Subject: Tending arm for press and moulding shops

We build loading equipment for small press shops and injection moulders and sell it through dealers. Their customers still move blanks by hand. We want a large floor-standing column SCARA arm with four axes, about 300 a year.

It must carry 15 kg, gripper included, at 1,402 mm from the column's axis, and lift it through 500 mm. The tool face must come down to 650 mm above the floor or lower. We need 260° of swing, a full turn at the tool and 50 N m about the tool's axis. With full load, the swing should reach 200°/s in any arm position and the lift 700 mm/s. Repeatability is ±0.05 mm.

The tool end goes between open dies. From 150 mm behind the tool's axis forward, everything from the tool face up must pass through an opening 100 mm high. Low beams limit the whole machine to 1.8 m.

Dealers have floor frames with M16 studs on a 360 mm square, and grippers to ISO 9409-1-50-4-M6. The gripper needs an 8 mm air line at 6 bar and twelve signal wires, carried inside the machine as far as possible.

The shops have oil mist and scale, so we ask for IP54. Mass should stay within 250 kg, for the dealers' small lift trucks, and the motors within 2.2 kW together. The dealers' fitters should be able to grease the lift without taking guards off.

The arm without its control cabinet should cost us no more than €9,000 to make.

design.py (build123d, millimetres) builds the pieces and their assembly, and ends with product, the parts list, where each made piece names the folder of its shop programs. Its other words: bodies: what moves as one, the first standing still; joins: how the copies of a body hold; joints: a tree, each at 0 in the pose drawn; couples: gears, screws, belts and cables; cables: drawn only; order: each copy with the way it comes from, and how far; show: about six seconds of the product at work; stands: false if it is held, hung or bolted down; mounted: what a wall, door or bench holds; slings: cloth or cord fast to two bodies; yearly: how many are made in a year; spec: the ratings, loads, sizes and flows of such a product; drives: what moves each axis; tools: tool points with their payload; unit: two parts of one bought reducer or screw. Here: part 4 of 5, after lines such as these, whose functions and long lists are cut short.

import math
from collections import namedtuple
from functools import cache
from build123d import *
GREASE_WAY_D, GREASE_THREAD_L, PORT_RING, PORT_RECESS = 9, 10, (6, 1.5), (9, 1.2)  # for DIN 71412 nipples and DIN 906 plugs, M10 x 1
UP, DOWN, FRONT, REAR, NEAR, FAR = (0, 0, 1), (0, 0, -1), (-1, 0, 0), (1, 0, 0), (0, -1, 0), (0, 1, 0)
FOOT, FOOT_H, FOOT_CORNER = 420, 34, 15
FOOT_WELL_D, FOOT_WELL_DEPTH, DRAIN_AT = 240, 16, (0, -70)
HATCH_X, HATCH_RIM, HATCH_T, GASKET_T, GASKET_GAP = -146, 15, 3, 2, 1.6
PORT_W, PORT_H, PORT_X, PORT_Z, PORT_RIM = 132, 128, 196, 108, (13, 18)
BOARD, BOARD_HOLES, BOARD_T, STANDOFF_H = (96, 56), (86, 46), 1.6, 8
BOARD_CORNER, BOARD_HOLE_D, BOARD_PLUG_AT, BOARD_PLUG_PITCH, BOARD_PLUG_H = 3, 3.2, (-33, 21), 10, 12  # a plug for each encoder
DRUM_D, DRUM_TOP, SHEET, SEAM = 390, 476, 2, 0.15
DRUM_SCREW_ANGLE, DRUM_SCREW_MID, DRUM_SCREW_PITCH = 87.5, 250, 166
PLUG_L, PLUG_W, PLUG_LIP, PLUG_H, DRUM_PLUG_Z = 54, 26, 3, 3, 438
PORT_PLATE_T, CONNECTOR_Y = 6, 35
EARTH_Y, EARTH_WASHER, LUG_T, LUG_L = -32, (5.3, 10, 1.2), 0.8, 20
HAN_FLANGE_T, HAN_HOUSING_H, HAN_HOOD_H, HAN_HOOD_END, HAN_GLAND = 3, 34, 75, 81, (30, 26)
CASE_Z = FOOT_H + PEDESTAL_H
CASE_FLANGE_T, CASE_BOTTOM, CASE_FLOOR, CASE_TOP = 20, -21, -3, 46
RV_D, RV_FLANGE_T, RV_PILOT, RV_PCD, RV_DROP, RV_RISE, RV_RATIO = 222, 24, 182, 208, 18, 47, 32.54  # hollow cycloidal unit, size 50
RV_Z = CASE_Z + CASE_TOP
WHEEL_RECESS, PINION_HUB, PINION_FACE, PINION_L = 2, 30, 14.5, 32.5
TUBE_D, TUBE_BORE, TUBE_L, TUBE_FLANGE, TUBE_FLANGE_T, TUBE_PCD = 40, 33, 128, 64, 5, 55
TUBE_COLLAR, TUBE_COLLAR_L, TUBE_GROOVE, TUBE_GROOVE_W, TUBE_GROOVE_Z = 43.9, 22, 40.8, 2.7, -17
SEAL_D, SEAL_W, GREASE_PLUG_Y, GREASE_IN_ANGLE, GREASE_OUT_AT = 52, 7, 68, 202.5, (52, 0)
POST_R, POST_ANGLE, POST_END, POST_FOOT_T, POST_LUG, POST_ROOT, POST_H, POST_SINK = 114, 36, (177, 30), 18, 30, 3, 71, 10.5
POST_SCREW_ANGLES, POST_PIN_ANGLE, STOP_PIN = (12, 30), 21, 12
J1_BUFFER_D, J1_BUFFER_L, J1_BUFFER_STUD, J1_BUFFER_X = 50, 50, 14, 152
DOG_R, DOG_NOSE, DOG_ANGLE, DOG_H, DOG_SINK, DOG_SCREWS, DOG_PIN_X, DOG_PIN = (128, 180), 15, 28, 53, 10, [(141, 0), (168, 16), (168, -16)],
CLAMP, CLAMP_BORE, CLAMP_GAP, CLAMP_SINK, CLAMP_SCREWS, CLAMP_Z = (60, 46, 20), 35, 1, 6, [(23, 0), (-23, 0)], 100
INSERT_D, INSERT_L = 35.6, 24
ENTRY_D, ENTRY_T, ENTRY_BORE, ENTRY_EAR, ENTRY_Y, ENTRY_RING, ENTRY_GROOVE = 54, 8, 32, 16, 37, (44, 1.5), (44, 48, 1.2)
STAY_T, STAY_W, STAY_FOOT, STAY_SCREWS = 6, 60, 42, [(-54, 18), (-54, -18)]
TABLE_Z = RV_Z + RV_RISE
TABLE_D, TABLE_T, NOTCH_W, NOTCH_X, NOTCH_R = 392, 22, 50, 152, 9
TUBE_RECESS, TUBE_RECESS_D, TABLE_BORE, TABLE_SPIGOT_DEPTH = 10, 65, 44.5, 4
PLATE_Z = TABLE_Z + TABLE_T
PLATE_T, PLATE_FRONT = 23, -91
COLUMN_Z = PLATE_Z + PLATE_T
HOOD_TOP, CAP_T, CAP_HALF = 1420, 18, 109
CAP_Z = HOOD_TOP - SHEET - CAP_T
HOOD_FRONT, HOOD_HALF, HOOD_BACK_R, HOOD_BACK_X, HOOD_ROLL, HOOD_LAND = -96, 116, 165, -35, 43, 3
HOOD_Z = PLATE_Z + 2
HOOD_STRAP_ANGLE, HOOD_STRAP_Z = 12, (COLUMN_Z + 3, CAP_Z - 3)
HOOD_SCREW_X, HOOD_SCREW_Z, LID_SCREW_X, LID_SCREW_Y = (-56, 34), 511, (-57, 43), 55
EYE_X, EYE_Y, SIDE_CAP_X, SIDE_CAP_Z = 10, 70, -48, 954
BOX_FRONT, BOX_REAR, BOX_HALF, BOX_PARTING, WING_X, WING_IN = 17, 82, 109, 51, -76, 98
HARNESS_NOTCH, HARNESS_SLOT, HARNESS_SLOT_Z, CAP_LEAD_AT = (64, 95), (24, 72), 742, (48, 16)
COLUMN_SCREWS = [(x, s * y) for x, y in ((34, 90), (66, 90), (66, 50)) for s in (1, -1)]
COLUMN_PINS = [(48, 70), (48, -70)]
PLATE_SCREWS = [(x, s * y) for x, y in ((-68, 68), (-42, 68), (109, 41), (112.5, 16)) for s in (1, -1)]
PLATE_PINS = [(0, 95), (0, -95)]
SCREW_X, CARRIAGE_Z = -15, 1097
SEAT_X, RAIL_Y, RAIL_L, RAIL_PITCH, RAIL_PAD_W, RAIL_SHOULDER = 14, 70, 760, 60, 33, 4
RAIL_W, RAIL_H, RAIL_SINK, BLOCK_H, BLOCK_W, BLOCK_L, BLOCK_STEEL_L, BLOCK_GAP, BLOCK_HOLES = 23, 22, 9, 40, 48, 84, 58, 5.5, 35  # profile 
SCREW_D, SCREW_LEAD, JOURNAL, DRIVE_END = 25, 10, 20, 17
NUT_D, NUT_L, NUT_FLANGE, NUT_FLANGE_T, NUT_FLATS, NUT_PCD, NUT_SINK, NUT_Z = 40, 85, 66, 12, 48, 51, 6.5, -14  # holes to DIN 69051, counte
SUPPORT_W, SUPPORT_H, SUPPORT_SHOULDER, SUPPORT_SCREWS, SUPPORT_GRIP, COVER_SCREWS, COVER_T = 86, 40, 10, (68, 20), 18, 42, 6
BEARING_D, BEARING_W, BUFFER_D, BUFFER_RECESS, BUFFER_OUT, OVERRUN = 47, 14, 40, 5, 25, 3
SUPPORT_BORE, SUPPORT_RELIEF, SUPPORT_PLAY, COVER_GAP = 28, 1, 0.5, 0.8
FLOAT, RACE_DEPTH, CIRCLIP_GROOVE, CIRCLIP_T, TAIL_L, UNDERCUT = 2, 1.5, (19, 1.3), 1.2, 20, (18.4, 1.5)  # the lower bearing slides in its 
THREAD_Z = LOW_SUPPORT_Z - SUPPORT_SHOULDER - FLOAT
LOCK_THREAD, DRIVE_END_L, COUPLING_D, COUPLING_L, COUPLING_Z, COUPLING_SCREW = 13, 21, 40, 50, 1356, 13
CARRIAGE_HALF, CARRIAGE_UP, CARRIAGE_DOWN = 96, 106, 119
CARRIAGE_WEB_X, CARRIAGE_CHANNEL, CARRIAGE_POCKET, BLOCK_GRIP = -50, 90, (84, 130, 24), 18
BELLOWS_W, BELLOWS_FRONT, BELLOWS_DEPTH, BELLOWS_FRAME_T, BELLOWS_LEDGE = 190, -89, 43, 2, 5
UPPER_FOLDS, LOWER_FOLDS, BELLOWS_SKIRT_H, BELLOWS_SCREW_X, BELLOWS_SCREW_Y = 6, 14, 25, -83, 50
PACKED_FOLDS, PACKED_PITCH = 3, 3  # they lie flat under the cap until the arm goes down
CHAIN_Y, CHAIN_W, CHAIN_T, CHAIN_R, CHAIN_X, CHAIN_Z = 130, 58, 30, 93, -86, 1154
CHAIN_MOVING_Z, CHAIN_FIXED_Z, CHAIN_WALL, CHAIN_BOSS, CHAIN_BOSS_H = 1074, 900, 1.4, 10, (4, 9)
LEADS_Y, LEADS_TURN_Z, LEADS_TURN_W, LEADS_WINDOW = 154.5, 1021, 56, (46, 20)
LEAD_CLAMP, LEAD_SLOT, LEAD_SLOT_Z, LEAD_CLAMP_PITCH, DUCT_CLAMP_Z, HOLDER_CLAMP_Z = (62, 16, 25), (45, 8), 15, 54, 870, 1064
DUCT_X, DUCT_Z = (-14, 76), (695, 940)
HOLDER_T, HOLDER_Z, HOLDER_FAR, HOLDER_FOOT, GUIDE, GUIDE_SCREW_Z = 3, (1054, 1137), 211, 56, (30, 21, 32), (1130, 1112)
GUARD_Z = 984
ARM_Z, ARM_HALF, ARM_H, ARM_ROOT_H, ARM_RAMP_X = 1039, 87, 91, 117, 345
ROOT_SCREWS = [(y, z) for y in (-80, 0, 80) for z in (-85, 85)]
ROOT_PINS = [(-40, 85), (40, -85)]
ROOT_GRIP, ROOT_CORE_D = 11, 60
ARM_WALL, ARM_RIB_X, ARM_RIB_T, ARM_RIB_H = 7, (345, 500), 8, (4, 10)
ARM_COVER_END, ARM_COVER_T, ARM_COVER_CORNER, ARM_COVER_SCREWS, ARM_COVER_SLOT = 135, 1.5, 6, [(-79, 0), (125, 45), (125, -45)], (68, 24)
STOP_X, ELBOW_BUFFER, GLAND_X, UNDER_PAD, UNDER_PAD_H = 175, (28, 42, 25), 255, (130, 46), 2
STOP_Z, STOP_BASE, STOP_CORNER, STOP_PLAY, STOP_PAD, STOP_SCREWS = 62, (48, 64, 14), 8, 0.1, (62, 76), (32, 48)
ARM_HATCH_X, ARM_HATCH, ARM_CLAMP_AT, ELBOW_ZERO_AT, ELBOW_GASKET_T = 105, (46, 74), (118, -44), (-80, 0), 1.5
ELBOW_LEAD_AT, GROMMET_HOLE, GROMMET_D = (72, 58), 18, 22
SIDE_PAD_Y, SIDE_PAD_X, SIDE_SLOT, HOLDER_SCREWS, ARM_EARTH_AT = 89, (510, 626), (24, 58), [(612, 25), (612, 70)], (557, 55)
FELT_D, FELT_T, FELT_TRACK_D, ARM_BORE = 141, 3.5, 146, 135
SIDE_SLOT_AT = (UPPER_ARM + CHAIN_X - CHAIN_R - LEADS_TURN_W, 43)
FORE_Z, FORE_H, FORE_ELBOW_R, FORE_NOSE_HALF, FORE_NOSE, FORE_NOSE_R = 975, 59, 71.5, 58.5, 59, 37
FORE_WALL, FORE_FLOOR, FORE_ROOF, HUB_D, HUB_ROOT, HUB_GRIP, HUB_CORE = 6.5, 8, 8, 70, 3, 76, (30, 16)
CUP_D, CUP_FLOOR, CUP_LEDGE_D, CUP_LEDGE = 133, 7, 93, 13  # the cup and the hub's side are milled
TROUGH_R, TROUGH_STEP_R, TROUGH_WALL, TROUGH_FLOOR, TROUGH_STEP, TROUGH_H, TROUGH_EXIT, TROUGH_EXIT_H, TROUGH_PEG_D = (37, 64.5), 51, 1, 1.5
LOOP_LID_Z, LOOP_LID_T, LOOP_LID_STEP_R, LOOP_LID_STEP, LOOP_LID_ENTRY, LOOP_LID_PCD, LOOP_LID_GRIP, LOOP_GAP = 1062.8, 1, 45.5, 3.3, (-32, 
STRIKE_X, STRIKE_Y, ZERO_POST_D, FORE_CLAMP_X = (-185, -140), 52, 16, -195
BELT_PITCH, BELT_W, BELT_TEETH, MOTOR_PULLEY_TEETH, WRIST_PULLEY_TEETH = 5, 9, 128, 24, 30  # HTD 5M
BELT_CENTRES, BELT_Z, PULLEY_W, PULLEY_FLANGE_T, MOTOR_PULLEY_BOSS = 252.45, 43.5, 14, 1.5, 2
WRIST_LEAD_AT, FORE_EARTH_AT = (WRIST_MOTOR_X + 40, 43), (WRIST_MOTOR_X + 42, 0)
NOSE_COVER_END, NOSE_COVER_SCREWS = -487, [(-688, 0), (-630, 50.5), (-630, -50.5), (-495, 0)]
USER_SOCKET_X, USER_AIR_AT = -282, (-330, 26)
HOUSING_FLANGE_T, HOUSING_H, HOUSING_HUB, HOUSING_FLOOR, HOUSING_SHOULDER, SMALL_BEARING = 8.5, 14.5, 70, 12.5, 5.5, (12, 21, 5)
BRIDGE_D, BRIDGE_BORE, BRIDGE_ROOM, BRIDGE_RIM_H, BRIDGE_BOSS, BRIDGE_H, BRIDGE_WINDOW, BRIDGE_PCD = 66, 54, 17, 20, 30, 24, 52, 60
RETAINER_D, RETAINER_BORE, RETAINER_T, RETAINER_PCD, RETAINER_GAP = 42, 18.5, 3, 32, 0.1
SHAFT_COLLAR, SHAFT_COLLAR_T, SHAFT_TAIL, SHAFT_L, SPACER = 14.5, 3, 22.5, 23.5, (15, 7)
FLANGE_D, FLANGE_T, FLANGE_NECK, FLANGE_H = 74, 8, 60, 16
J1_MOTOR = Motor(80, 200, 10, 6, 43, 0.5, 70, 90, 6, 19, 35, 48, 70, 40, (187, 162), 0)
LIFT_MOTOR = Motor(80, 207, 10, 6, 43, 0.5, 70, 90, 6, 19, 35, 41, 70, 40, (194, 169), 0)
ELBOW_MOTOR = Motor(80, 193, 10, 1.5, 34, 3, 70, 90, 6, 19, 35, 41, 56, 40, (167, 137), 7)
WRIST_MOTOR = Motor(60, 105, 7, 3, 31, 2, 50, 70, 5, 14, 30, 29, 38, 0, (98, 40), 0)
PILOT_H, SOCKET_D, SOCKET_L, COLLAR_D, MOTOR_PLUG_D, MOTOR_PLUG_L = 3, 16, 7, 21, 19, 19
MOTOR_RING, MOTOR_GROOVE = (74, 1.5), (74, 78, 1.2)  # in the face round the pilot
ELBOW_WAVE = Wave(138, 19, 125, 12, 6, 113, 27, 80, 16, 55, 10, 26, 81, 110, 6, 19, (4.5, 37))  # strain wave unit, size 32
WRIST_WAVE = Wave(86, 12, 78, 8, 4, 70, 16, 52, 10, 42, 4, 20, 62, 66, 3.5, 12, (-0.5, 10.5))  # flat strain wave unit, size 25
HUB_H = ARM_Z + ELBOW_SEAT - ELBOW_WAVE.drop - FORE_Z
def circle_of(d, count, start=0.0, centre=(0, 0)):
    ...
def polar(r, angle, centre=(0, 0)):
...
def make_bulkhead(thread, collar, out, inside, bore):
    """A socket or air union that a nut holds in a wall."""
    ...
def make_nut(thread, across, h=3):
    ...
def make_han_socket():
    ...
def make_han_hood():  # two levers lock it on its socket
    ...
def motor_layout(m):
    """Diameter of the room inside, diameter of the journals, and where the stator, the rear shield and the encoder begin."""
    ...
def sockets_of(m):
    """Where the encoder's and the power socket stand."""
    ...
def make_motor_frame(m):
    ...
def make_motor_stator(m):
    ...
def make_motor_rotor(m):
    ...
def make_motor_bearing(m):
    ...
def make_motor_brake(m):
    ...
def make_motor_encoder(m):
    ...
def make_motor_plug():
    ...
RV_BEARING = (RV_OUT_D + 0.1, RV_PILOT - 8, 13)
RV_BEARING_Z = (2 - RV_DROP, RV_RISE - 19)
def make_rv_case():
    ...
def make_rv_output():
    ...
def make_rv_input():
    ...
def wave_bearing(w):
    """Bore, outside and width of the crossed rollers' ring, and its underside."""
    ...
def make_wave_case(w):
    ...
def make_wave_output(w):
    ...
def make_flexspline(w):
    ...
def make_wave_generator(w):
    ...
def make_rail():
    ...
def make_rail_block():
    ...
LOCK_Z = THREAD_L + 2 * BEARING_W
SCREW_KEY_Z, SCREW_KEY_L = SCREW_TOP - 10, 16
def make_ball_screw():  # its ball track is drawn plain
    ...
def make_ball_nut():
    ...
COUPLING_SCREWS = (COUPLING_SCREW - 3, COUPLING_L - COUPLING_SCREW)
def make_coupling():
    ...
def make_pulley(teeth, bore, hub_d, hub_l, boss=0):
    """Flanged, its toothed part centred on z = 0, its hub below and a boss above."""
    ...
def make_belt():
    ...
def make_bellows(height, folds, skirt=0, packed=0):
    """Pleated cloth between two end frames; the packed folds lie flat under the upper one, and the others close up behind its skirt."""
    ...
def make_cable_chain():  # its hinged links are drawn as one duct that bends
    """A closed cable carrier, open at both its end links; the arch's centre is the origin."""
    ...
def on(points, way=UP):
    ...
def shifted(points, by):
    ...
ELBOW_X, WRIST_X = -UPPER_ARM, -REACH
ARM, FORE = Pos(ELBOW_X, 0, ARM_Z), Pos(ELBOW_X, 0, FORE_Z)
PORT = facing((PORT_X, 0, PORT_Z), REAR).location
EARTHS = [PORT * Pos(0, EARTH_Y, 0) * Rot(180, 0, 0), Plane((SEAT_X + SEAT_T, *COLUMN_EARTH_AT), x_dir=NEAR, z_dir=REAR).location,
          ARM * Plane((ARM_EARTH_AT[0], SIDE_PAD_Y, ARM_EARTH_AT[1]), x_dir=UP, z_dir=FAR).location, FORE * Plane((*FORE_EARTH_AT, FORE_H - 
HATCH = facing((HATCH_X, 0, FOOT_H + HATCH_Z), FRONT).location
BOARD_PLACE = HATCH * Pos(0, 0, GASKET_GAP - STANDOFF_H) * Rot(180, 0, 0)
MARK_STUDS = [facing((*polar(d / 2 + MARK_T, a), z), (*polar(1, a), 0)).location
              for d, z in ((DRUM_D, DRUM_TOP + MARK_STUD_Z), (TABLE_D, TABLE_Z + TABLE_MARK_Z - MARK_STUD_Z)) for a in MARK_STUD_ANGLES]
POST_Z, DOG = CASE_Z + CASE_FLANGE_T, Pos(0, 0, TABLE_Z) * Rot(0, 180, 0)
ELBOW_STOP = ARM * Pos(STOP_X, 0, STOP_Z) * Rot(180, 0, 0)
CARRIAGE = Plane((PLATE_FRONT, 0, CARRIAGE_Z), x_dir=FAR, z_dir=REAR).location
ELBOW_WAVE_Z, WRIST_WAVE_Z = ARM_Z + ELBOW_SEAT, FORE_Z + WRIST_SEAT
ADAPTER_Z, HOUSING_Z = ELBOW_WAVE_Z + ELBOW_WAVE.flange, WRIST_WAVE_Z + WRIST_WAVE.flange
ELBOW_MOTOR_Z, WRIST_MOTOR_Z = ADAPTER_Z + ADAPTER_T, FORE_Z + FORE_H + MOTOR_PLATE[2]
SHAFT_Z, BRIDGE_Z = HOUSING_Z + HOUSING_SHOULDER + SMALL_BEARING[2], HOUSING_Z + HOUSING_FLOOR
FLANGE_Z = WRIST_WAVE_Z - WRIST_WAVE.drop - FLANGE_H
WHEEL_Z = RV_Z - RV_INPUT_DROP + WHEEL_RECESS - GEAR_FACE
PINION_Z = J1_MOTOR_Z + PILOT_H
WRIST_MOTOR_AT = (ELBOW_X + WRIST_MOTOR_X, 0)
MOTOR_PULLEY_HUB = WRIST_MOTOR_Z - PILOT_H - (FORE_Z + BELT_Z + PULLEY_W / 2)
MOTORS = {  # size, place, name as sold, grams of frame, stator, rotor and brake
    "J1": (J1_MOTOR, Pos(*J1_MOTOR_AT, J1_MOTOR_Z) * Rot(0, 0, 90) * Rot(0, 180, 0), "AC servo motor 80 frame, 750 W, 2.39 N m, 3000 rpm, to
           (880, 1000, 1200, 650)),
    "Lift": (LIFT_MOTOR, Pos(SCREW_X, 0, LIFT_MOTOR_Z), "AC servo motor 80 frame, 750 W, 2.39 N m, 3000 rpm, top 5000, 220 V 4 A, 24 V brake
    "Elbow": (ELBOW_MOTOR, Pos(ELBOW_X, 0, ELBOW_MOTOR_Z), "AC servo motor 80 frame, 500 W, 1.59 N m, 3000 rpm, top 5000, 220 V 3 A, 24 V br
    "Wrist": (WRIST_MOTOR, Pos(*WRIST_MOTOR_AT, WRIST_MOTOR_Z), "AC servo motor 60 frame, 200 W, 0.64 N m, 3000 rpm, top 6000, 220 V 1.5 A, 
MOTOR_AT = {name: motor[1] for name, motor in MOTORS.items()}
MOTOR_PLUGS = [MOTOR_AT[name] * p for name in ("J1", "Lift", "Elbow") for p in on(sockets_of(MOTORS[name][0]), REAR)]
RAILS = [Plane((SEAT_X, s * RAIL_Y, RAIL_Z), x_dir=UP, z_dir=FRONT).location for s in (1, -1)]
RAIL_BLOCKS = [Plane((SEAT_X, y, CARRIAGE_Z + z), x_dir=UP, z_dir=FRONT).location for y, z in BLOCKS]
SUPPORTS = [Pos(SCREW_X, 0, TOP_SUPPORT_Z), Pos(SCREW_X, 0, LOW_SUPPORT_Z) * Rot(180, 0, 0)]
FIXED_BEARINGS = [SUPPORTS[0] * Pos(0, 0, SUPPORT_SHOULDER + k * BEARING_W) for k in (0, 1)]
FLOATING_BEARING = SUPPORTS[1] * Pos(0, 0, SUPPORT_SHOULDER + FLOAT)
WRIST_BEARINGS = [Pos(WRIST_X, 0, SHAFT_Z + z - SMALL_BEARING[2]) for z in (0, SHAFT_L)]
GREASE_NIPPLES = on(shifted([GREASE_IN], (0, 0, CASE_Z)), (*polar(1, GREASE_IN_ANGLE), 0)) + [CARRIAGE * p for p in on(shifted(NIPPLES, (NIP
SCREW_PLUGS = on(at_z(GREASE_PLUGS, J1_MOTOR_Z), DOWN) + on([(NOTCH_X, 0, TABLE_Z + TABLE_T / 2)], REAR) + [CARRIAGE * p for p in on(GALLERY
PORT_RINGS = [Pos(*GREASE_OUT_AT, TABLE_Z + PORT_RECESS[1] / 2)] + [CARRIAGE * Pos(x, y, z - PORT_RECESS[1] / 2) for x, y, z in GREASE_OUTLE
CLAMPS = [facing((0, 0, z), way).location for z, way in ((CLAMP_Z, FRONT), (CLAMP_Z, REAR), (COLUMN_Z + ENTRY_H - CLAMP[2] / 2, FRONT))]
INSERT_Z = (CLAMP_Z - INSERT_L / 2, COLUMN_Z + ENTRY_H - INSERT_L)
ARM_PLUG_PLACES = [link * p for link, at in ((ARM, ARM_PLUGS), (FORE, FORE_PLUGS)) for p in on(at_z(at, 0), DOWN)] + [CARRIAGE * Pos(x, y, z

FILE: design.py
LEAD_CLAMPS = on([(DUCT_X[0] + SHEET, LEADS_Y, DUCT_CLAMP_Z), (CHAIN_FRONT, LEADS_Y, HOLDER_CLAMP_Z)], REAR) + [
    link * Pos(*at, floor) * Rot(0, 0, 90) for link, at, floor in ((ARM, ARM_CLAMP_AT, ARM_WALL), (FORE, (FORE_CLAMP_X, 0), FORE_FLOOR))]
SOCKETS = [PORT * Pos(s * CONNECTOR_Y, 0, PORT_PLATE_T) for s in (-1, 1)]
BELLY_Z, CARRIAGE_TOP, CARRIAGE_BOTTOM = FORE_Z - ARM_COVER_T, CARRIAGE_Z + CARRIAGE_UP, CARRIAGE_Z - CARRIAGE_DOWN
USER_SOCKET, USER_AIR = on([(ELBOW_X + USER_SOCKET_X, 0, BELLY_Z), (ELBOW_X + USER_AIR_AT[0], USER_AIR_AT[1], BELLY_Z)], DOWN)
AIR_UNIONS = [PORT * Pos(0, 0, PORT_PLATE_T), USER_AIR]
END_WASHER, SMALL_WASHER = (6.4, 25, 2), (4.3, 15, 1)
END_WASHERS = [Pos(*J1_MOTOR_AT, PINION_Z + PINION_L), Pos(ELBOW_X, 0, ELBOW_WAVE_Z + ELBOW_WAVE.hub[0]) * Rot(180, 0, 0)]
SHAFT_WASHER = Pos(WRIST_X, 0, WRIST_WAVE_Z + WRIST_WAVE.hub[0]) * Rot(180, 0, 0)
PULLEY_WASHER = Pos(*WRIST_MOTOR_AT, FORE_Z + BELT_Z - PULLEY_W / 2 - MOTOR_PULLEY_BOSS) * Rot(180, 0, 0)
CAP, BUTTON, SUNK, SET = "ISO4762", "ISO7380", "ISO10642", "ISO4026"


def motor_screws(name):
    m, place = MOTORS[name][:2]
    return [place * Pos(x, y, m.flange) for x, y in circle_of(m.pcd, 4, 45)]


def clamp_screws(k, grip):
    """They come through the wall that the clamp stands on."""
    return [LEAD_CLAMPS[k] * p for p in on([(x, 0, -grip) for x in CLAMP_Y], DOWN)]


# Cap screws are of class 12.9; all screws but those of covers and earth studs go in with medium threadlocker
SCREWS = {  # standard, thread, length, the body that carries them, places
    "Pedestal screw": (CAP, 12, 35, "base", on(at_z(PEDESTAL_SCREWS, FOOT_H - FOOT_GRIP), DOWN)),
    "Gear case screw": (CAP, 10, 25, "base", on(at_z(CASE_SCREWS, CASE_Z + CASE_FLANGE_T - 11))),
    "J1 motor screw": (CAP, 6, 20, "base", motor_screws("J1")),
    "J1 reducer screw": (CAP, 8, 40, "base", on(at_z(RV_SCREWS, RV_Z + RV_FLANGE_T))),
    "Stop post screw": (CAP, 10, 25, "base", on(at_z(POST_SCREWS, POST_Z + POST_FOOT_T - POST_SINK))),
    "Hatch screw": (BUTTON, 4, 12, "base", [HATCH * Pos(x, y, GASKET_GAP + HATCH_T) for x, y in HATCH_SCREWS]),
    "Drum ring screw": (BUTTON, 5, 10, "base", on(at_z(RING_SCREWS, DRUM_Z))),
    "Drum cover screw": (BUTTON, 5, 10, "base", [facing((*polar(DRUM_D / 2, a), z), (*polar(1, a), 0)).location for a in (-DRUM_SCREW_ANGLE, DRUM_SCREW_ANGLE) for z in DRUM_SCREW_Z]),
    "Connector plate screw": (BUTTON, 4, 14, "base", [PORT * Pos(x, y, PORT_PLATE_T) for x, y in PORT_SCREWS]),
    "Socket screw": (BUTTON, 4, 8, "base", [PORT * Pos(x, y, PORT_PLATE_T + HAN_FLANGE_T) for x, y in HAN_SCREWS]),
    **{f"{name} earth screw": (BUTTON, 5, 8, name.lower(), [place * Pos(0, 0, EARTH_WASHER[2] + LUG_T)]) for name, place in zip(("Base", "Column", "Upper arm", "Forearm"), EARTHS)},
    "Stay screw": (CAP, 5, 12, "base", on(at_z(STAY_SCREWS, WELL_Z + STAY_T))),
    "Lower clamp screw": (CAP, 5, 45, "base", [CLAMPS[1] * Pos(x, y, CLAMP[1] / 2 - CLAMP_SINK) for x, y in CLAMP_SCREWS]),
    "Upper clamp screw": (CAP, 5, 30, "column", [CLAMPS[2] * Pos(x, y, CLAMP[1] / 2 - CLAMP_SINK) for x, y in CLAMP_SCREWS]),
    "Cable entry screw": (CAP, 5, 16, "column", on(at_z(ENTRY_SCREWS, COLUMN_Z + ENTRY_T))),
    "Board screw": (BUTTON, 3, 6, "base", [BOARD_PLACE * Pos(x, y, BOARD_T) for x, y in grid_of(*BOARD_HOLES)]),
    "Pinion screw": (CAP, 6, 14, "J1 rotor", [END_WASHERS[0] * Pos(0, 0, END_WASHER[2])]),
    "Centre gear screw": (CAP, 5, 14, "J1 centre gear", on(at_z(WHEEL_SCREWS, WHEEL_Z + 5.5), DOWN)),
    "Table screw": (CAP, 10, 25, "column", on(at_z(RV_OUT_SCREWS, TABLE_Z + TABLE_GRIP))),
    "Tube screw": (CAP, 4, 12, "column", on(at_z(TUBE_SCREWS, PLATE_Z - TUBE_RECESS + TUBE_FLANGE_T))),
    "Dog screw": (CAP, 10, 55, "column", [DOG * Pos(x, y, DOG_H - DOG_SINK) for x, y in DOG_SCREWS]),
    "Column plate screw": (CAP, 12, 30, "column", on(at_z(PLATE_SCREWS, PLATE_Z + PLATE_GRIP))),
    "Column screw": (CAP, 10, 25, "column", on(at_z(COLUMN_SCREWS, COLUMN_Z - PLATE_GRIP), DOWN)),
    "Cap screw": (CAP, 10, 22, "column", on(at_z(COLUMN_SCREWS, CAP_Z + CAP_GRIP))),
    "Rail screw": (CAP, 6, 25, "column", on([(SEAT_X - RAIL_H + RAIL_SINK, s * RAIL_Y, z) for s in (1, -1) for z in RAIL_SCREW_Z], FRONT)),
    "Support screw": (CAP, 8, 30, "column", on([(SEAT_X - SUPPORT_GRIP, y, z) for mid in SUPPORT_Z for y, z in grid_of(*SUPPORT_SCREWS, (0, mid))], FRONT)),
    "Bearing cover screw": (CAP, 5, 16, "column", [SUPPORTS[0] * Pos(x, y, SUPPORT_H + COVER_GAP + COVER_T) for x, y in grid_of(COVER_SCREWS, COVER_SCREWS)]),
    "Lift motor screw": (CAP, 6, 25, "column", motor_screws("Lift")),
    "Lid screw": (BUTTON, 5, 10, "column", on(at_z(LID_SCREWS, HOOD_TOP))),
    "Hood screw": (BUTTON, 5, 10, "column", [p for s in (-1, 1) for p in on([(x, s * HOOD_HALF, HOOD_SCREW_Z) for x in HOOD_SCREW_X], (0, s, 0))]),
    "Bellows end screw": (BUTTON, 4, 10, "column", on(at_z(BELLOWS_SCREWS, COLUMN_Z + BELLOWS_FRAME_T)) + on(at_z(BELLOWS_SCREWS, CAP_Z - BELLOWS_FRAME_T), DOWN)),
    "Duct screw": (BUTTON, 4, 10, "column", on([(x, HOOD_HALF + DUCT_DEPTH, z) for x, z in DUCT_SCREWS], FAR)),
    "Duct clamp screw": (BUTTON, 4, 25, "column", clamp_screws(0, SHEET)),
    "Coupling screw": (SET, 6, 10, "lift screw", on([(SCREW_X - shaft / 2 - 10, 0, COUPLING_Z + z) for shaft, z in zip((DRIVE_END, LIFT_MOTOR.shaft), COUPLING_SCREWS)], FRONT)),
    "Block screw": (CAP, 6, 25, "upper arm", [CARRIAGE * p for p in on(at_z(BLOCK_SCREWS, CARRIAGE_T - BLOCK_GRIP), DOWN)]),
    "Nut bracket screw": (CAP, 8, 25, "upper arm", [CARRIAGE * p for p in on(at_z(NUT_BRACKET_SCREWS, CARRIAGE_WEB_T - BRACKET_GRIP), DOWN)]),
    "Ball nut screw": (CAP, 6, 16, "upper arm", on(shifted(at_z(NUT_SCREWS, NUT_Z - NUT_FLANGE_T + NUT_SINK), (SCREW_X, 0, CARRIAGE_Z)), DOWN)),
    "Upper bellows screw": (BUTTON, 4, 10, "upper arm", on(at_z(BELLOWS_SCREWS, CARRIAGE_TOP + BELLOWS_FRAME_T))),
    "Lower bellows screw": (BUTTON, 4, 10, "upper arm", on(at_z(BELLOWS_SCREWS, CARRIAGE_BOTTOM - BELLOWS_FRAME_T), DOWN)),
    "Root screw": (CAP, 10, 30, "upper arm", on([(PLATE_FRONT - ROOT_GRIP, y, CARRIAGE_Z + z) for y, z in ROOT_SCREWS], FRONT)),
    "Holder screw": (CAP, 6, 14, "upper arm", on([(ELBOW_X + x, SIDE_PAD_Y + HOLDER_T, ARM_Z + z) for x, z in HOLDER_SCREWS], FAR)),
    "Chain screw": (BUTTON, 5, 12, "upper arm", on(at_x(HOLDER_LEG_SCREWS[:2], HOLDER_X), FRONT)),
    "Chain guide screw": (BUTTON, 5, 16, "upper arm", on(at_x(HOLDER_LEG_SCREWS[2:], HOLDER_X), FRONT)),
    "Holder clamp screw": (BUTTON, 4, 25, "upper arm", clamp_screws(1, HOLDER_T)),
    "Arm clamp screw": (BUTTON, 4, 30, "upper arm", clamp_screws(2, ARM_WALL)),
    "Loop lid screw": (CAP, 3, 10, "upper arm", on(shifted(at_z(LOOP_LID_SCREWS, LOOP_LID_Z + LOOP_LID_H - LOOP_LID_GRIP), (ELBOW_X, 0, 0)), DOWN)),

    "Elbow reducer screw": (CAP, 6, 45, "upper arm", [ARM * p for p in on(at_z(ELBOW_SCREWS, ADAPTER_Z - ARM_Z + ADAPTER_GRIP))]),
    "Elbow motor screw": (CAP, 6, 18, "upper arm", motor_screws("Elbow")),
    "Elbow cover screw": (BUTTON, 4, 8, "upper arm", [ARM * p for p in on(at_z(ARM_COVER_SCREWS, ARM_H + ARM_COVER_T))]),
    "Elbow stop screw": (CAP, 8, 30, "upper arm", [ELBOW_STOP * Pos(x, y, STOP_BASE[2]) for x, y in grid_of(*STOP_SCREWS)]),
    "Wave generator screw": (CAP, 6, 14, "elbow rotor", [END_WASHERS[1] * Pos(0, 0, END_WASHER[2])]),
    "Hub screw": (CAP, 10, 90, "forearm", [FORE * p for p in on(at_z(HUB_SCREWS, HUB_H - HUB_GRIP), DOWN)]),
    "Forearm clamp screw": (CAP, 4, 25, "forearm", clamp_screws(3, FORE_FLOOR - FORE_CLAMP_SINK)),
    "Wrist reducer screw": (CAP, 4, 30, "forearm", on(shifted(at_z(WRIST_SCREWS, HOUSING_Z + HOUSING_FLANGE_T), (WRIST_X, 0, 0)))),
    "Retainer screw": (SUNK, 3, 8, "forearm", on(shifted(at_z(RETAINER_SCREWS, SHAFT_Z + RETAINER_T), (WRIST_X, 0, 0)))),
    "Bridge screw": (CAP, 3, 25, "forearm", on(shifted(at_z(BRIDGE_SCREWS, BRIDGE_Z + BRIDGE_RIM_H), (WRIST_X, 0, 0)))),
    "Wrist motor screw": (CAP, 5, 12, "forearm", motor_screws("Wrist")),
    "Motor plate screw": (CAP, 5, 14, "forearm", on(shifted(at_z(PLATE_SLOTS, WRIST_MOTOR_Z), (*WRIST_MOTOR_AT, 0)))),
    "Nose cover screw": (BUTTON, 4, 8, "forearm", [FORE * p for p in on(at_z(NOSE_COVER_SCREWS, FORE_H + ARM_COVER_T))]),
    "Belly cover screw": (BUTTON, 4, 8, "forearm", [FORE * p for p in on(at_z(BELLY_SCREWS, -ARM_COVER_T), DOWN)]),
    "Motor pulley screw": (CAP, 5, 12, "wrist rotor", [PULLEY_WASHER * Pos(0, 0, END_WASHER[2])]),
    "Wrist shaft screw": (CAP, 4, 8, "wrist input", [SHAFT_WASHER * Pos(0, 0, SMALL_WASHER[2])]),
    "Flange screw": (CAP, 4, 18, "flange", on(shifted(at_z(FLANGE_SCREWS, FLANGE_Z + FLANGE_H - FLANGE_GRIP), (WRIST_X, 0, 0)), DOWN))}
DOWELS = {  # diameter, length, the piece that they are pressed into, body, places
    "Pedestal dowel": (10, 24, "Foot", "base", on(at_z(PEDESTAL_PINS, FOOT_H - 12))),
    "Gear case dowel": (STOP_PIN, 24, "Pedestal", "base", on(at_z(CASE_PIN, CASE_Z - 12))),
    "Stop post dowel": (STOP_PIN, 32, "Gear case", "base", on(at_z(POST_PINS, POST_Z - 15))),
    "Dog dowel": (DOG_PIN, 30, "Turntable", "column", [DOG * Pos(DOG_PIN_X, 0, -12)]),
    "Table dowel": (8, 20, "J1 reducer output", "column", on(at_z(RV_OUT_PIN, TABLE_Z - 10))),
    "Plate dowel": (10, 24, "Turntable", "column", on(at_z(PLATE_PINS, PLATE_Z - 12))),
    "Column dowel": (8, 20, "Column", "column", on(at_z(COLUMN_PINS, COLUMN_Z - 10) + at_z(COLUMN_PINS, CAP_Z - 10))),
    "Root dowel": (10, 30, "Upper arm", "upper arm", on([(PLATE_FRONT - 15, y, CARRIAGE_Z + z) for y, z in ROOT_PINS], REAR)),
    "Hub dowel": (5, 12, "Forearm", "forearm", [FORE * p for p in on(at_z(HUB_PINS, HUB_H - 6))]),
    "Flange dowel": (5, 12, "Tool flange", "flange", on(shifted(at_z(FLANGE_PINS, FLANGE_Z + FLANGE_H - 6), (WRIST_X, 0, 0))))}


def placed(piece, places):
    return [place * piece for place in places]


def screws(name):
    return placed(make_screw(*SCREWS[name][:3]), SCREWS[name][4])


def dowels(name):
    return placed(make_dowel(*DOWELS[name][:2]), DOWELS[name][-1])


def motor_bearings(name):
    m = MOTORS[name][0]
    _, _, stator, shield, _ = motor_layout(m)
    return placed(make_motor_bearing(m), [MOTOR_AT[name] * Pos(0, 0, z) for z in (stator - 14, shield)])


# ================================================================ harness
def unit(a, b):
    return tuple((q - p) / math.dist(a, b) for p, q in zip(a, b))


def run(body, radius, *corners):
    """Points and directions along straights that are joined by bends of that radius, or wider where they are slight."""
    points = [(corners[0], unit(*corners[:2]))]
    for before, corner, after in zip(corners, corners[1:], corners[2:]):
        into, out = unit(before, corner), unit(corner, after)
        reach = max(radius * math.tan(math.acos(sum(a * b for a, b in zip(into, out))) / 2), 4)
        points += [(tuple(c + s * reach * w for c, w in zip(corner, way)), way) for s, way in ((-1, into), (1, out))]
    points.append((corners[-1], unit(*corners[-2:])))
    return [[body, [round(v, 2) for v in at], [round(v, 3) for v in way]] for at, way in points]


# Diameter, place (y, z) behind the connectors, lane in J1's tube, lane in the chain and radius round the elbow's hub
Lead = namedtuple("Lead", "d socket tube chain loop")
LANE_R, LOOP_IN, LOOP_TURN, LOOP_OUT, LOOP_MIDDLE, LOOP_PLAY, ARM_LANE = 10.5, 26, 104, -100, 51, 0.1, -52.5
LINES = {
    "lift power": Lead(8, (-CONNECTOR_Y, 16), polar(LANE_R, 309), None, None),
    "lift encoder": Lead(6, (CONNECTOR_Y, 8), polar(LANE_R, 0), None, None),
    "elbow power": Lead(7, (-CONNECTOR_Y, -4), polar(LANE_R, 257), 164.5, None),
    "elbow encoder": Lead(6, (CONNECTOR_Y, -4), polar(LANE_R, 51), 157.5, None),
    "wrist power": Lead(6, (-CONNECTOR_Y, -16), polar(LANE_R, 206), 144.5, 61.3),
    "wrist encoder": Lead(5, (CONNECTOR_Y, -16), polar(LANE_R, 103), 138.5, 48.3),
    "user signals": Lead(6, (CONNECTOR_Y, -28), polar(LANE_R, 154), 151, 54.8),
    "user air": Lead(8, (0, 0), (0, 0), 172.5, 41.2),
    "earth": Lead(3, (-CONNECTOR_Y, -26), polar(LANE_R + 2.8, 127), 134, None)}
ARM_LINES = [line for name, line in LINES.items() if line.chain and name != "earth"]
J1_LEAD_Z, BREAK_OUT_X, PAIR_D = 30, 185, 2.5
CHAIN_LEG_X, SIDE_SLOT_X = CHAIN_X - CHAIN_R, ELBOW_X + SIDE_SLOT_AT[0]
SOCKET_BACK, RISER_Z = PORT_X + PORT_PLATE_T + HAN_HOUSING_H - 14, 675
ARM_CLAMP_Z, FORE_CLAMP_Z = ARM_Z + ARM_WALL + LEAD_SLOT_Z, FORE_Z + FORE_FLOOR + LEAD_SLOT_Z


def bend(line):
    return 3.3 * line.d


def plug_end(motor, k, side=1):
    """Where a lead leaves a motor's plug sideways."""
    m, place = MOTORS[motor][:2]
    (x, _, z), (out, half) = sockets_of(m)[k], (8, 9) if m is WRIST_MOTOR else (13, MOTOR_PLUG_D / 2)
    return tuple((place * Pos(x + out, side * half, z)).position)


def up_the_column(line):
    """Down from the connectors, then straight up J1's axis from the lower clamp to the cable entry, and over into the column's box."""
    (y, z), (u, v) = line.socket, line.tube
    start, low, jog = SOCKET_BACK if y else PORT_X + 3, CLAMP_Z - 50 + u, COLUMN_Z + ENTRY_H + 18 - 0.45 * u
    return (run("base", 27, (start, y, PORT_Z + z), (140, y, PORT_Z + z), (60, v, low), (u, v, low), (u, v, INSERT_Z[0] + INSERT_L))
            + run("column", 27, (u, v, PLATE_Z - 20), (u, v, jog), (BOX_PARTING + u, v, jog + 45), (BOX_PARTING + u, v, RISER_Z)))


def to_lift_motor(line, k):
    x, y, z = plug_end("Lift", k)
    lane = (CAP_LEAD_AT[0], CAP_LEAD_AT[1] + 4 - 7.5 * k)
    wide = y + bend(line) + 1 + 14 * (1 - k)
    return up_the_column(line) + run("column", bend(line), (BOX_PARTING + line.tube[0], line.tube[1], CAP_Z - 200), (BOX_PARTING + line.tube[0], line.tube[1], CAP_Z - 160), (*lane, CAP_Z - 70),
                                     (*lane, HOOD_TOP + 20), (x, wide, HOOD_TOP + 100), (x, wide, z), (x, y, z))


def chain_levels(line):
    """The heights at which a lead leaves the column and enters the upper arm."""
    return HARNESS_SLOT_Z + LEADS_Y - line.chain, ARM_Z + SIDE_SLOT_AT[1] + line.chain - LEADS_Y


def over_the_arch(line, start, end):
    """From corners in the column out of its far side, through the chain from clamp to clamp, and on to corners at the upper arm."""
    y, out, clamp = line.chain, chain_levels(line)[0], DUCT_X[0] + SHEET + LEAD_SLOT_Z
    return (run("column", bend(line), *start, (BOX_PARTING, BOX_HALF - 30, out), (BOX_PARTING, y, out), (BOX_PARTING, y, DUCT_CLAMP_Z - 80), (clamp, y, DUCT_CLAMP_Z - 25), (clamp, y, CHAIN_FIXED_Z))
            + [["column", [CHAIN_X + CHAIN_R, y, CHAIN_Z], UP], ["upper arm", [CHAIN_X, y, CHAIN_Z + CHAIN_R], FRONT], ["upper arm", [CHAIN_LEG_X, y, CHAIN_Z], DOWN]]
            + run("upper arm", bend(line), (CHAIN_LEG_X, y, HOLDER_CLAMP_Z), (CHAIN_LEG_X, y, LEADS_TURN_Z), *end))


def through_the_chain(line, lane):
    """From the base to the point where it runs along the upper arm at y = lane."""
    (u, v), (out, into), x = line.tube, chain_levels(line), SIDE_SLOT_X
    return up_the_column(line) + over_the_arch(line, [(BOX_PARTING + u, v, out - 35), (BOX_PARTING + u, v, out)], [(x, line.chain, LEADS_TURN_Z), (x, line.chain, into), (x, lane, into), (x - 45, lane, into)])


def to_elbow_motor(line, k):
    x, y, z = plug_end("Elbow", k)
    lane = (ELBOW_X + ELBOW_LEAD_AT[0] + 7 * k - 3.5, ELBOW_LEAD_AT[1])
    way = through_the_chain(line, 30 - 10 * k)
    _, (x0, y0, z0), _ = way[-1]
    level = ARM_Z + 48 + 9 * k
    return way + run("upper arm", bend(line), (x0 - 20, y0, z0), (x0 - 60, y0, z0), (ELBOW_X + 300, y0, level), (ELBOW_X + 220, lane[1], level), (*lane, level), (*lane, ARM_Z + ARM_H + 20),
                     (x, lane[1] - 10 * k, ARM_Z + ARM_H + 80), (x, lane[1] - 10 * k, z), (x, y, z))


def round_the_elbow(line):
    """Past the stop's pillar and through the upper arm's clamp to a rolling loop: under the lid, down through a half turn, and back on the trough's floor."""
    r, lane, clamp, off = line.loop, ARM_LANE + line.loop - LOOP_MIDDLE, ELBOW_X + ARM_CLAMP_AT[0], line.d / 2 + LOOP_PLAY
    top, floor = LOOP_LID_Z - LOOP_LID_STEP * (r < LOOP_LID_STEP_R) - off, TROUGH_Z + (TROUGH_STEP if r < TROUGH_STEP_R else TROUGH_FLOOR) + off
    way = through_the_chain(line, lane)
    drop, (_, (x0, _, z0), _), (x, y) = (top - floor) / 2, way[-1], polar(r, LOOP_IN, (ELBOW_X, 0))
    corner = x + (y - lane) * math.tan(math.radians(LOOP_IN))
    way += run("upper arm", bend(line), (x0 - 20, lane, z0), (x0 - 60, lane, z0), (clamp + 20, lane, ARM_CLAMP_Z), (clamp - 12, lane, ARM_CLAMP_Z), (corner, lane, top), (x, y, top))

    def point(body, angle, z, along, rise=0.0):
        return [body, [round(v, 2) for v in (*polar(r, angle, (ELBOW_X, 0)), z)], [round(v, 3) for v in (*polar(along, angle + 90), rise)]]

    way.append(point("upper arm", (LOOP_IN + LOOP_TURN) / 2, top, 1))
    for k in range(7):
        c, s = polar(1, 30 * k)
        way.append(point("upper arm" if k < 4 else "forearm", LOOP_TURN + math.degrees(drop * s / r), top - drop * (1 - c), c, -s))
    return way + [point("forearm", LOOP_TURN + (LOOP_OUT - LOOP_TURN) * k / 5, floor, -1) for k in range(1, 6)]


def along_the_forearm(line, *end):
    """Out of the trough, through the forearm's clamp, and on to corners."""
    way, lane, clamp = round_the_elbow(line), LOOP_MIDDLE - line.loop, ELBOW_X + FORE_CLAMP_X
    x, y, z = way[-1][1]
    ahead = lambda d: (*polar(d, LOOP_OUT - 90, (x, y)), z)
    return way + run("forearm", bend(line), ahead(40), ahead(75), (clamp + 16, lane, FORE_CLAMP_Z), (clamp - 16, lane, FORE_CLAMP_Z), *end)


def to_wrist_motor(line, k):
    """Down behind the clamp, and across under the user's lines."""
    (x, y, z), clamp, own = plug_end("Wrist", k), ELBOW_X + FORE_CLAMP_X, LOOP_MIDDLE - line.loop
    lane, level = (ELBOW_X + WRIST_LEAD_AT[0] + 3.2 - 6.4 * k, WRIST_LEAD_AT[1]), FORE_CLAMP_Z - 4 - 7 * k
    return along_the_forearm(line, (clamp - 36, own, level), (lane[0] + 45, lane[1], level), (*lane, level), (*lane, z), (x, y, z))


def to_user_socket(line):
    x, own, level = ELBOW_X + USER_SOCKET_X, LOOP_MIDDLE - line.loop, FORE_CLAMP_Z + 6
    return along_the_forearm(line, (x + 50, own, level), (x, 0, level), (x, 0, BELLY_Z + 6))


def to_air_union(line):
    x, y, own, level = ELBOW_X + USER_AIR_AT[0], USER_AIR_AT[1], LOOP_MIDDLE - line.loop, FORE_CLAMP_Z + 12
    return along_the_forearm(line, (x + 85, own, level), (x, y, level), (x, y, BELLY_Z + 3))


def to_j1_motor(side, k):
    (x, y, z), start = plug_end("J1", k, -1), (side * CONNECTOR_Y, PORT_Z + J1_LEAD_Z)
    return run("base", 27, (SOCKET_BACK, *start), (115, *start), (40, y, z), (x, y, z))


def backup_pair(k, lead):
    """From its plug on the battery board in a wide bow, which lets the hatch come off, to an encoder's lead short of the socket, and on inside that lead's jacket to the encoder."""
    x, y, z = (BOARD_PLACE * Pos(BOARD_PLUG_AT[0] + k * BOARD_PLUG_PITCH, BOARD_PLUG_AT[1], BOARD_PLUG_H)).position
    (_, (_, lane, level), _), r, low, behind = lead[0], 3 * PAIR_D, 150 - 4 * k, x + 12
    beside = lane + 2 * r + 1
    return run("base", r + 0.2, (x, y, z), (behind, y, z), (behind, y, low), (-60, 100, low), (50, 105, level), (110, beside, level), (BREAK_OUT_X, beside, level), (BREAK_OUT_X, lane, level),
               (BREAK_OUT_X - 2 * r, lane, level)) + lead[1:]


def encoder_leads():
    return [to_j1_motor(1, 0), to_lift_motor(LINES["lift encoder"], 0), to_elbow_motor(LINES["elbow encoder"], 0), to_wrist_motor(LINES["wrist encoder"], 0)]


def earth_wires(line):
    """From the earth pin to the base's stud and to the column's, from there to the upper arm's, and from the wrist's cable to the forearm's."""
    base, column, arm, forearm = ([tuple((place * Pos(-LUG_L - ahead, 0, EARTH_WASHER[2] + 2.2)).position) for ahead in (0, 26)] for place in EARTHS)
    (u, v), r, clamp = line.tube, bend(line), ELBOW_X + FORE_CLAMP_X
    x, _, z = arm[1]
    return [run("base", r, (SOCKET_BACK, *base[1][1:]), *base[::-1]),
            up_the_column(line) + run("column", r, (BOX_PARTING + u, v, RISER_Z + 10), (BOX_PARTING + u, v, RISER_Z + 30), *column[::-1]),
            over_the_arch(line, [*column, (column[0][0], 40, chain_levels(line)[0])], [(x, line.chain, LEADS_TURN_Z), (x, line.chain, z), *arm[::-1]]),
            run("forearm", r, (clamp, -15, FORE_CLAMP_Z), (clamp - 16, -15, FORE_CLAMP_Z), *forearm[::-1])]


if __name__ == "__main__":
    assembly = Compound(children=[
        make_foot(),  # Foot-1
        Pos(0, 0, FOOT_H) * make_pedestal(),  # Pedestal-1
        Pos(0, 0, DRUM_Z) * make_front_drum_cover(),  # Front drum cover-1
        Pos(0, 0, DRUM_Z) * make_rear_drum_cover(),  # Rear drum cover-1
        *placed(make_drum_ring(), [Pos(0, 0, FOOT_H) * Rot(0, 0, a) for a in (180, 0)]),  # Drum ring
        *placed(make_drum_strap(), [Pos(0, 0, DRUM_SCREW_MID) * Rot(a, 0, 0) for a in (0, 180)]),  # Drum strap
        *placed(make_zero_plate(), [Pos(0, 0, DRUM_TOP), Pos((DRUM_D - TABLE_D) / 2, 0, TABLE_Z + TABLE_MARK_Z) * Rot(180, 0, 0)]),  # Zero plate
        *placed(make_drive_stud(), MARK_STUDS),  # Drive stud
        Plane((-DRUM_D / 2, 0, DRUM_PLUG_Z), x_dir=UP, z_dir=FRONT).location * make_oval_plug(True),  # Drum plug-1
        PORT * make_connector_plate(),  # Connector plate-1
        *placed(make_ring(*EARTH_WASHER), EARTHS),  # Earth lock washer
        *placed(make_earth_lug(), [p * Pos(0, 0, EARTH_WASHER[2]) for p in EARTHS]),  # Earth lug
        *placed(make_han_socket(), SOCKETS),  # Connector socket
        *placed(make_han_hood(), [p * Pos(0, 0, HAN_HOUSING_H) for p in SOCKETS]),  # Connector hood
        *placed(make_bulkhead(AIR_HOLE, 17, 12, 11, 8), AIR_UNIONS),  # Air union
        *placed(make_nut(AIR_HOLE, 17), [p * Pos(0, 0, -t - 3) for p, t in zip(AIR_UNIONS, (PORT_PLATE_T, ARM_COVER_T))]),  # Air union nut
        HATCH * make_hatch_gasket(),  # Hatch gasket-1
        HATCH * Pos(0, 0, GASKET_GAP) * make_hatch_cover(),  # Hatch cover-1
        BOARD_PLACE * make_battery_board(),  # Battery board-1
        *placed(make_standoff(), [BOARD_PLACE * Pos(x, y, -STANDOFF_H) for x, y in grid_of(*BOARD_HOLES)]),  # Standoff
        Pos(0, 0, CASE_Z) * make_gear_case(),  # Gear case-1
        *placed(make_screw(SET, 10, 8), SCREW_PLUGS),  # Grease plug
        *placed(make_grease_nipple(), GREASE_NIPPLES),  # Grease nipple
        *placed(make_o_ring(*PORT_RING), PORT_RINGS),  # Port O-ring
        Pos(0, 0, CASE_Z + CASE_FLOOR - SEAL_W) * make_lip_seal(),  # J1 lip seal-1
        Pos(0, 0, RV_Z - RV_RING[1] / 2) * make_o_ring(RV_PILOT, 2),  # J1 O-ring-1
        *placed(make_o_ring(*MOTOR_RING), [MOTOR_AT[name] * Pos(0, 0, -MOTOR_GROOVE[2] / 2) for name in ("J1", "Elbow")]),  # Motor O-ring
        Pos(0, 0, RV_Z) * make_rv_case(),  # J1 reducer case-1
        *placed(make_ring(*RV_BEARING), [Pos(0, 0, RV_Z + z) for z in RV_BEARING_Z]),  # J1 main bearing
        Pos(0, 0, RV_Z) * make_rv_output(),  # J1 reducer output-1
        Pos(0, 0, RV_Z) * make_rv_input(),  # J1 reducer input-1
        Pos(0, 0, WHEEL_Z) * make_centre_gear(),  # Centre gear-1
        Pos(*J1_MOTOR_AT, PINION_Z) * Rot(0, 0, 180) * make_pinion(),  # Pinion-1
        *placed(make_ring(*END_WASHER), [*END_WASHERS, PULLEY_WASHER]),  # End washer
        MOTOR_AT["J1"] * make_motor_frame(J1_MOTOR),  # J1 motor frame-1
        MOTOR_AT["J1"] * make_motor_stator(J1_MOTOR),  # J1 motor stator-1
        MOTOR_AT["J1"] * Rot(0, 0, 90) * make_motor_rotor(J1_MOTOR),  # J1 motor rotor-1
        MOTOR_AT["J1"] * make_motor_brake(J1_MOTOR),  # J1 motor brake-1
        MOTOR_AT["J1"] * make_motor_encoder(J1_MOTOR),  # J1 motor encoder-1
        *motor_bearings("J1"),  # J1 motor bearing
        *placed(make_motor_plug(), MOTOR_PLUGS),  # Motor plug
        Plane((-CLAMP[1] / 2, 0, WELL_Z), x_dir=REAR, z_dir=NEAR).location * make_harness_stay(),  # Harness stay-1
        *placed(make_harness_clamp(), CLAMPS),  # Harness clamp
        *placed(make_harness_insert(), [Pos(0, 0, z) for z in INSERT_Z]),  # Harness insert
        Pos(0, 0, COLUMN_Z) * make_cable_entry(),  # Cable entry-1
        Pos(0, 0, COLUMN_Z + ENTRY_GROOVE[2] / 2) * make_o_ring(*ENTRY_RING),  # Entry O-ring-1
        Pos(*DRAIN_AT, WELL_Z) * make_screw(SET, 10, 8),  # Drain plug-1
        *placed(make_lead_clamp(), LEAD_CLAMPS),  # Lead clamp
        Pos(0, 0, POST_Z) * make_stop_post(),  # Stop post-1
        *placed(make_j1_buffer(), [facing((J1_BUFFER_X, s * POST_LUG / 2, POST_Z + J1_BUFFER_Z), (0, s, 0)).location for s in (1, -1)]),  # J1 buffer
        Pos(0, 0, TABLE_Z) * make_turntable(),  # Turntable-1
        DOG * make_stop_dog(),  # Stop dog-1
        Pos(0, 0, PLATE_Z - TUBE_RECESS) * make_cable_tube(),  # Cable tube-1
        Pos(0, 0, PLATE_Z - TUBE_RECESS + TUBE_GROOVE_Z + TUBE_GROOVE_W / 2) * make_o_ring(TUBE_D, 2),  # Tube O-ring-1
        Pos(0, 0, PLATE_Z) * make_column_plate(),  # Column plate-1

        Pos(0, 0, COLUMN_Z) * make_column(),  # Column-1
        Pos(0, 0, CAP_Z) * make_column_cap(),  # Column cap-1
        Pos(0, 0, HOOD_Z) * make_near_hood_half(),  # Near hood half-1
        Pos(0, 0, HOOD_Z) * make_far_hood_half(),  # Far hood half-1
        Pos(0, 0, HOOD_TOP - SHEET) * make_near_hood_lid(),  # Near hood lid-1
        Pos(0, 0, HOOD_TOP - SHEET) * make_far_hood_lid(),  # Far hood lid-1
        Pos(HOOD_BACK_X, 0, HOOD_STRAP_Z[0]) * make_hood_strap(),  # Hood strap-1
        Pos(0, HOOD_HALF, DUCT_Z[0]) * make_chain_duct(),  # Chain duct-1
        facing((SIDE_CAP_X, -HOOD_HALF, SIDE_CAP_Z), NEAR).location * make_oval_plug(False),  # Grease cap-1
        facing((BOX_PARTING, HOOD_HALF, HARNESS_SLOT_Z), FAR).location * make_slot_grommet(*HARNESS_SLOT, HARNESS_SLOT[0] / 2, SHEET),  # Slot grommet-1
        Pos(*CAP_LEAD_AT, HOOD_TOP) * Rot(0, 0, 90) * make_grommet(GROMMET_HOLE + 2, SHEET),  # Lid grommet-1
        *placed(make_eye_bolt(), on(at_z(EYES, HOOD_TOP))),  # Eye bolt
        *placed(make_rail(), RAILS),  # Rail
        *placed(make_rail_block(), RAIL_BLOCKS),  # Rail block
        Pos(SCREW_X, 0, THREAD_Z) * make_ball_screw(),  # Ball screw-1
        Pos(SCREW_X, 0, CARRIAGE_Z + NUT_Z) * make_ball_nut(),  # Ball nut-1
        *placed(make_screw_support(), SUPPORTS),  # Screw support
        *placed(make_ring(SCREW_D + 2, BUFFER_D + 0.6, BUFFER_OUT + BUFFER_RECESS), [p * Pos(0, 0, -BUFFER_OUT) for p in SUPPORTS]),  # Lift buffer
        *placed(make_bearing_ring(JOURNAL, BEARING_D, BEARING_W, False), FIXED_BEARINGS),  # Thrust bearing outer ring
        *placed(make_bearing_ring(JOURNAL, BEARING_D, BEARING_W, True), FIXED_BEARINGS),  # Thrust bearing inner ring
        SUPPORTS[0] * Pos(0, 0, SUPPORT_H + COVER_GAP) * make_bearing_cover(),  # Bearing cover-1
        Pos(SCREW_X, 0, THREAD_Z + LOCK_Z) * make_lock_nut(),  # Lock nut-1
        FLOATING_BEARING * make_bearing_ring(JOURNAL, BEARING_D, BEARING_W, False, RACE_DEPTH),  # Floating bearing outer ring-1
        FLOATING_BEARING * make_bearing_ring(JOURNAL, BEARING_D, BEARING_W, True, RACE_DEPTH),  # Floating bearing inner ring-1
        FLOATING_BEARING * Pos(0, 0, BEARING_W) * make_circlip(),  # Circlip-1
        Pos(SCREW_X, 0, THREAD_Z + SCREW_KEY_Z) * make_key(DRIVE_END, SCREW_KEY_L),  # Coupling key-1
        Pos(SCREW_X, 0, COUPLING_Z) * make_coupling(),  # Coupling-1
        MOTOR_AT["Lift"] * make_motor_frame(LIFT_MOTOR),  # Lift motor frame-1
        MOTOR_AT["Lift"] * make_motor_stator(LIFT_MOTOR),  # Lift motor stator-1
        MOTOR_AT["Lift"] * make_motor_rotor(LIFT_MOTOR),  # Lift motor rotor-1
        MOTOR_AT["Lift"] * make_motor_brake(LIFT_MOTOR),  # Lift motor brake-1
        MOTOR_AT["Lift"] * make_motor_encoder(LIFT_MOTOR),  # Lift motor encoder-1
        *motor_bearings("Lift"),  # Lift motor bearing
        Pos(SCREW_X, 0, CARRIAGE_Z + NUT_Z) * make_nut_bracket(),  # Nut bracket-1
        CARRIAGE * make_carriage(),  # Carriage-1
        Pos(0, 0, CARRIAGE_TOP) * make_bellows(CAP_Z - CARRIAGE_TOP, UPPER_FOLDS, packed=PACKED_FOLDS),  # Upper bellows-1
        Pos(0, 0, COLUMN_Z) * make_bellows(CARRIAGE_BOTTOM - COLUMN_Z, LOWER_FOLDS, BELLOWS_SKIRT_H),  # Lower bellows-1
        Pos(CHAIN_X, CHAIN_Y, CHAIN_Z) * make_cable_chain(),  # Cable chain-1
        *placed(make_nut(5, 8, 4.7), on(at_x(HOLDER_LEG_SCREWS[:2], CHAIN_FRONT + CHAIN_BOSS_H[0]), REAR)),  # Chain nut
        Pos(HOLDER_X, SIDE_PAD_Y, HOLDER_Z[1]) * Rot(0, 180, 0) * make_chain_holder(),  # Chain holder-1
        Pos(CHAIN_FRONT, LEADS_Y, GUARD_Z) * Rot(0, 0, -90) * make_chain_guard(),  # Chain guard-1
        Plane((CHAIN_FRONT + GUIDE[0], GUIDE_Y, HOLDER_Z[1] - GUIDE[2] / 2), x_dir=UP, z_dir=FRONT).location * make_chain_guide(),  # Chain guide-1
        ARM * make_upper_arm(),  # Upper arm-1
        ARM * Pos(0, 0, ARM_H) * make_elbow_cover(),  # Elbow cover-1
        ARM * Pos(*ELBOW_LEAD_AT, ARM_H + ARM_COVER_T) * make_grommet(GROMMET_HOLE, ARM_COVER_T),  # Elbow grommet-1
        ARM * facing((SIDE_SLOT_AT[0], SIDE_PAD_Y, SIDE_SLOT_AT[1]), FAR).location * make_slot_grommet(SIDE_SLOT[0] + 2, SIDE_SLOT[1] + 2, 9, 8, ARM_LINES),  # Arm grommet-1
        ELBOW_STOP * make_elbow_stop(),  # Elbow stop-1
        ELBOW_STOP * Pos(0, 0, STOP_Z + UNDER_PAD_H) * make_elbow_buffer(),  # Elbow buffer-1
        *placed(make_elbow_gasket(), [MOTOR_AT["Elbow"] * Rot(0, 0, a) for a in (0, 180)]),  # Elbow gasket
        Pos(ELBOW_X, 0, LOOP_LID_Z) * make_loop_lid(),  # Loop lid-1
        ARM * Pos(GLAND_X, 0, -UNDER_PAD_H) * Rot(180, 0, 0) * make_blind_gland(),  # Spare gland-1
        *placed(make_push_plug(), ARM_PLUG_PLACES),  # Arm plug
        Pos(ELBOW_X, 0, ELBOW_WAVE_Z) * make_wave_case(ELBOW_WAVE),  # Elbow circular spline-1
        Pos(ELBOW_X, 0, ELBOW_WAVE_Z + wave_bearing(ELBOW_WAVE)[3]) * make_ring(*wave_bearing(ELBOW_WAVE)[:3]),  # Elbow crossed roller bearing-1
        Pos(ELBOW_X, 0, ELBOW_WAVE_Z) * make_wave_output(ELBOW_WAVE),  # Elbow output ring-1
        Pos(ELBOW_X, 0, ELBOW_WAVE_Z) * make_flexspline(ELBOW_WAVE),  # Elbow flexspline-1
        Pos(ELBOW_X, 0, ELBOW_WAVE_Z) * make_wave_generator(ELBOW_WAVE),  # Elbow wave generator-1
        Pos(ELBOW_X, 0, ADAPTER_Z + 0.8) * make_o_ring(ELBOW_WAVE.spigot, 2),  # Elbow O-ring-1
        Pos(ELBOW_X, 0, ADAPTER_Z) * make_elbow_adapter(),  # Elbow adapter-1
        MOTOR_AT["Elbow"] * make_motor_frame(ELBOW_MOTOR),  # Elbow motor frame-1
        MOTOR_AT["Elbow"] * make_motor_stator(ELBOW_MOTOR),  # Elbow motor stator-1
        MOTOR_AT["Elbow"] * make_motor_rotor(ELBOW_MOTOR),  # Elbow motor rotor-1
        MOTOR_AT["Elbow"] * make_motor_brake(ELBOW_MOTOR),  # Elbow motor brake-1
        MOTOR_AT["Elbow"] * make_motor_encoder(ELBOW_MOTOR),  # Elbow motor encoder-1
        *motor_bearings("Elbow"),  # Elbow motor bearing
        FORE * make_forearm(),  # Forearm-1
        FORE * Pos(0, 0, CUP_FLOOR) * make_loop_trough(),  # Loop trough-1
        FORE * Pos(0, 0, FORE_H) * make_ring(CUP_D, FELT_D, FELT_T),  # Felt ring-1
        FORE * Pos(0, 0, FORE_H) * make_nose_cover(),  # Nose cover-1
        FORE * Pos(0, 0, -ARM_COVER_T) * make_belly_cover(),  # Belly cover-1
        FORE * Pos(*WRIST_LEAD_AT, FORE_H) * make_grommet(GROMMET_HOLE, FORE_ROOF),  # Wrist grommet-1
        USER_SOCKET * make_bulkhead(USER_SOCKET_HOLE, 21, 20, 8, 9),  # User socket-1
        USER_SOCKET * Pos(0, 0, -ARM_COVER_T - 3) * make_nut(USER_SOCKET_HOLE, 19),  # User socket nut-1
        Pos(*WRIST_MOTOR_AT, FORE_Z + FORE_H) * make_wrist_motor_plate(),  # Wrist motor plate-1
        MOTOR_AT["Wrist"] * make_motor_frame(WRIST_MOTOR),  # Wrist motor frame-1
        MOTOR_AT["Wrist"] * make_motor_stator(WRIST_MOTOR),  # Wrist motor stator-1
        MOTOR_AT["Wrist"] * make_motor_rotor(WRIST_MOTOR),  # Wrist motor rotor-1
        MOTOR_AT["Wrist"] * make_motor_encoder(WRIST_MOTOR),  # Wrist motor encoder-1
        *motor_bearings("Wrist"),  # Wrist motor bearing
        Pos(*WRIST_MOTOR_AT, FORE_Z + BELT_Z) * Rot(180, 0, 0) * make_pulley(MOTOR_PULLEY_TEETH, WRIST_MOTOR.shaft, 26, MOTOR_PULLEY_HUB, MOTOR_PULLEY_BOSS),  # Motor pulley-1
        Pos(WRIST_X, 0, FORE_Z + BELT_Z) * make_pulley(WRIST_PULLEY_TEETH, SMALL_BEARING[0], 17, 1, 0.5),  # Wrist pulley-1
        Pos(WRIST_X, 0, FORE_Z + BELT_Z) * make_belt(),  # Wrist belt-1
        Pos(WRIST_X, 0, SHAFT_Z) * make_wrist_shaft(),  # Wrist shaft-1
        *placed(make_key(SMALL_BEARING[0], SHAFT_KEY_L), [Pos(WRIST_X, 0, SHAFT_Z + z) for z in SHAFT_KEYS]),  # Wrist key
        SHAFT_WASHER * make_ring(*SMALL_WASHER),  # Wrist shaft washer-1
        *placed(make_bearing_ring(*SMALL_BEARING, False), WRIST_BEARINGS),  # Wrist bearing outer ring
        *placed(make_bearing_ring(*SMALL_BEARING, True), WRIST_BEARINGS),  # Wrist bearing inner ring
        WRIST_BEARINGS[0] * Pos(0, 0, -SPACER[1]) * make_ring(SMALL_BEARING[0] + 0.05, *SPACER),  # Wrist spacer-1
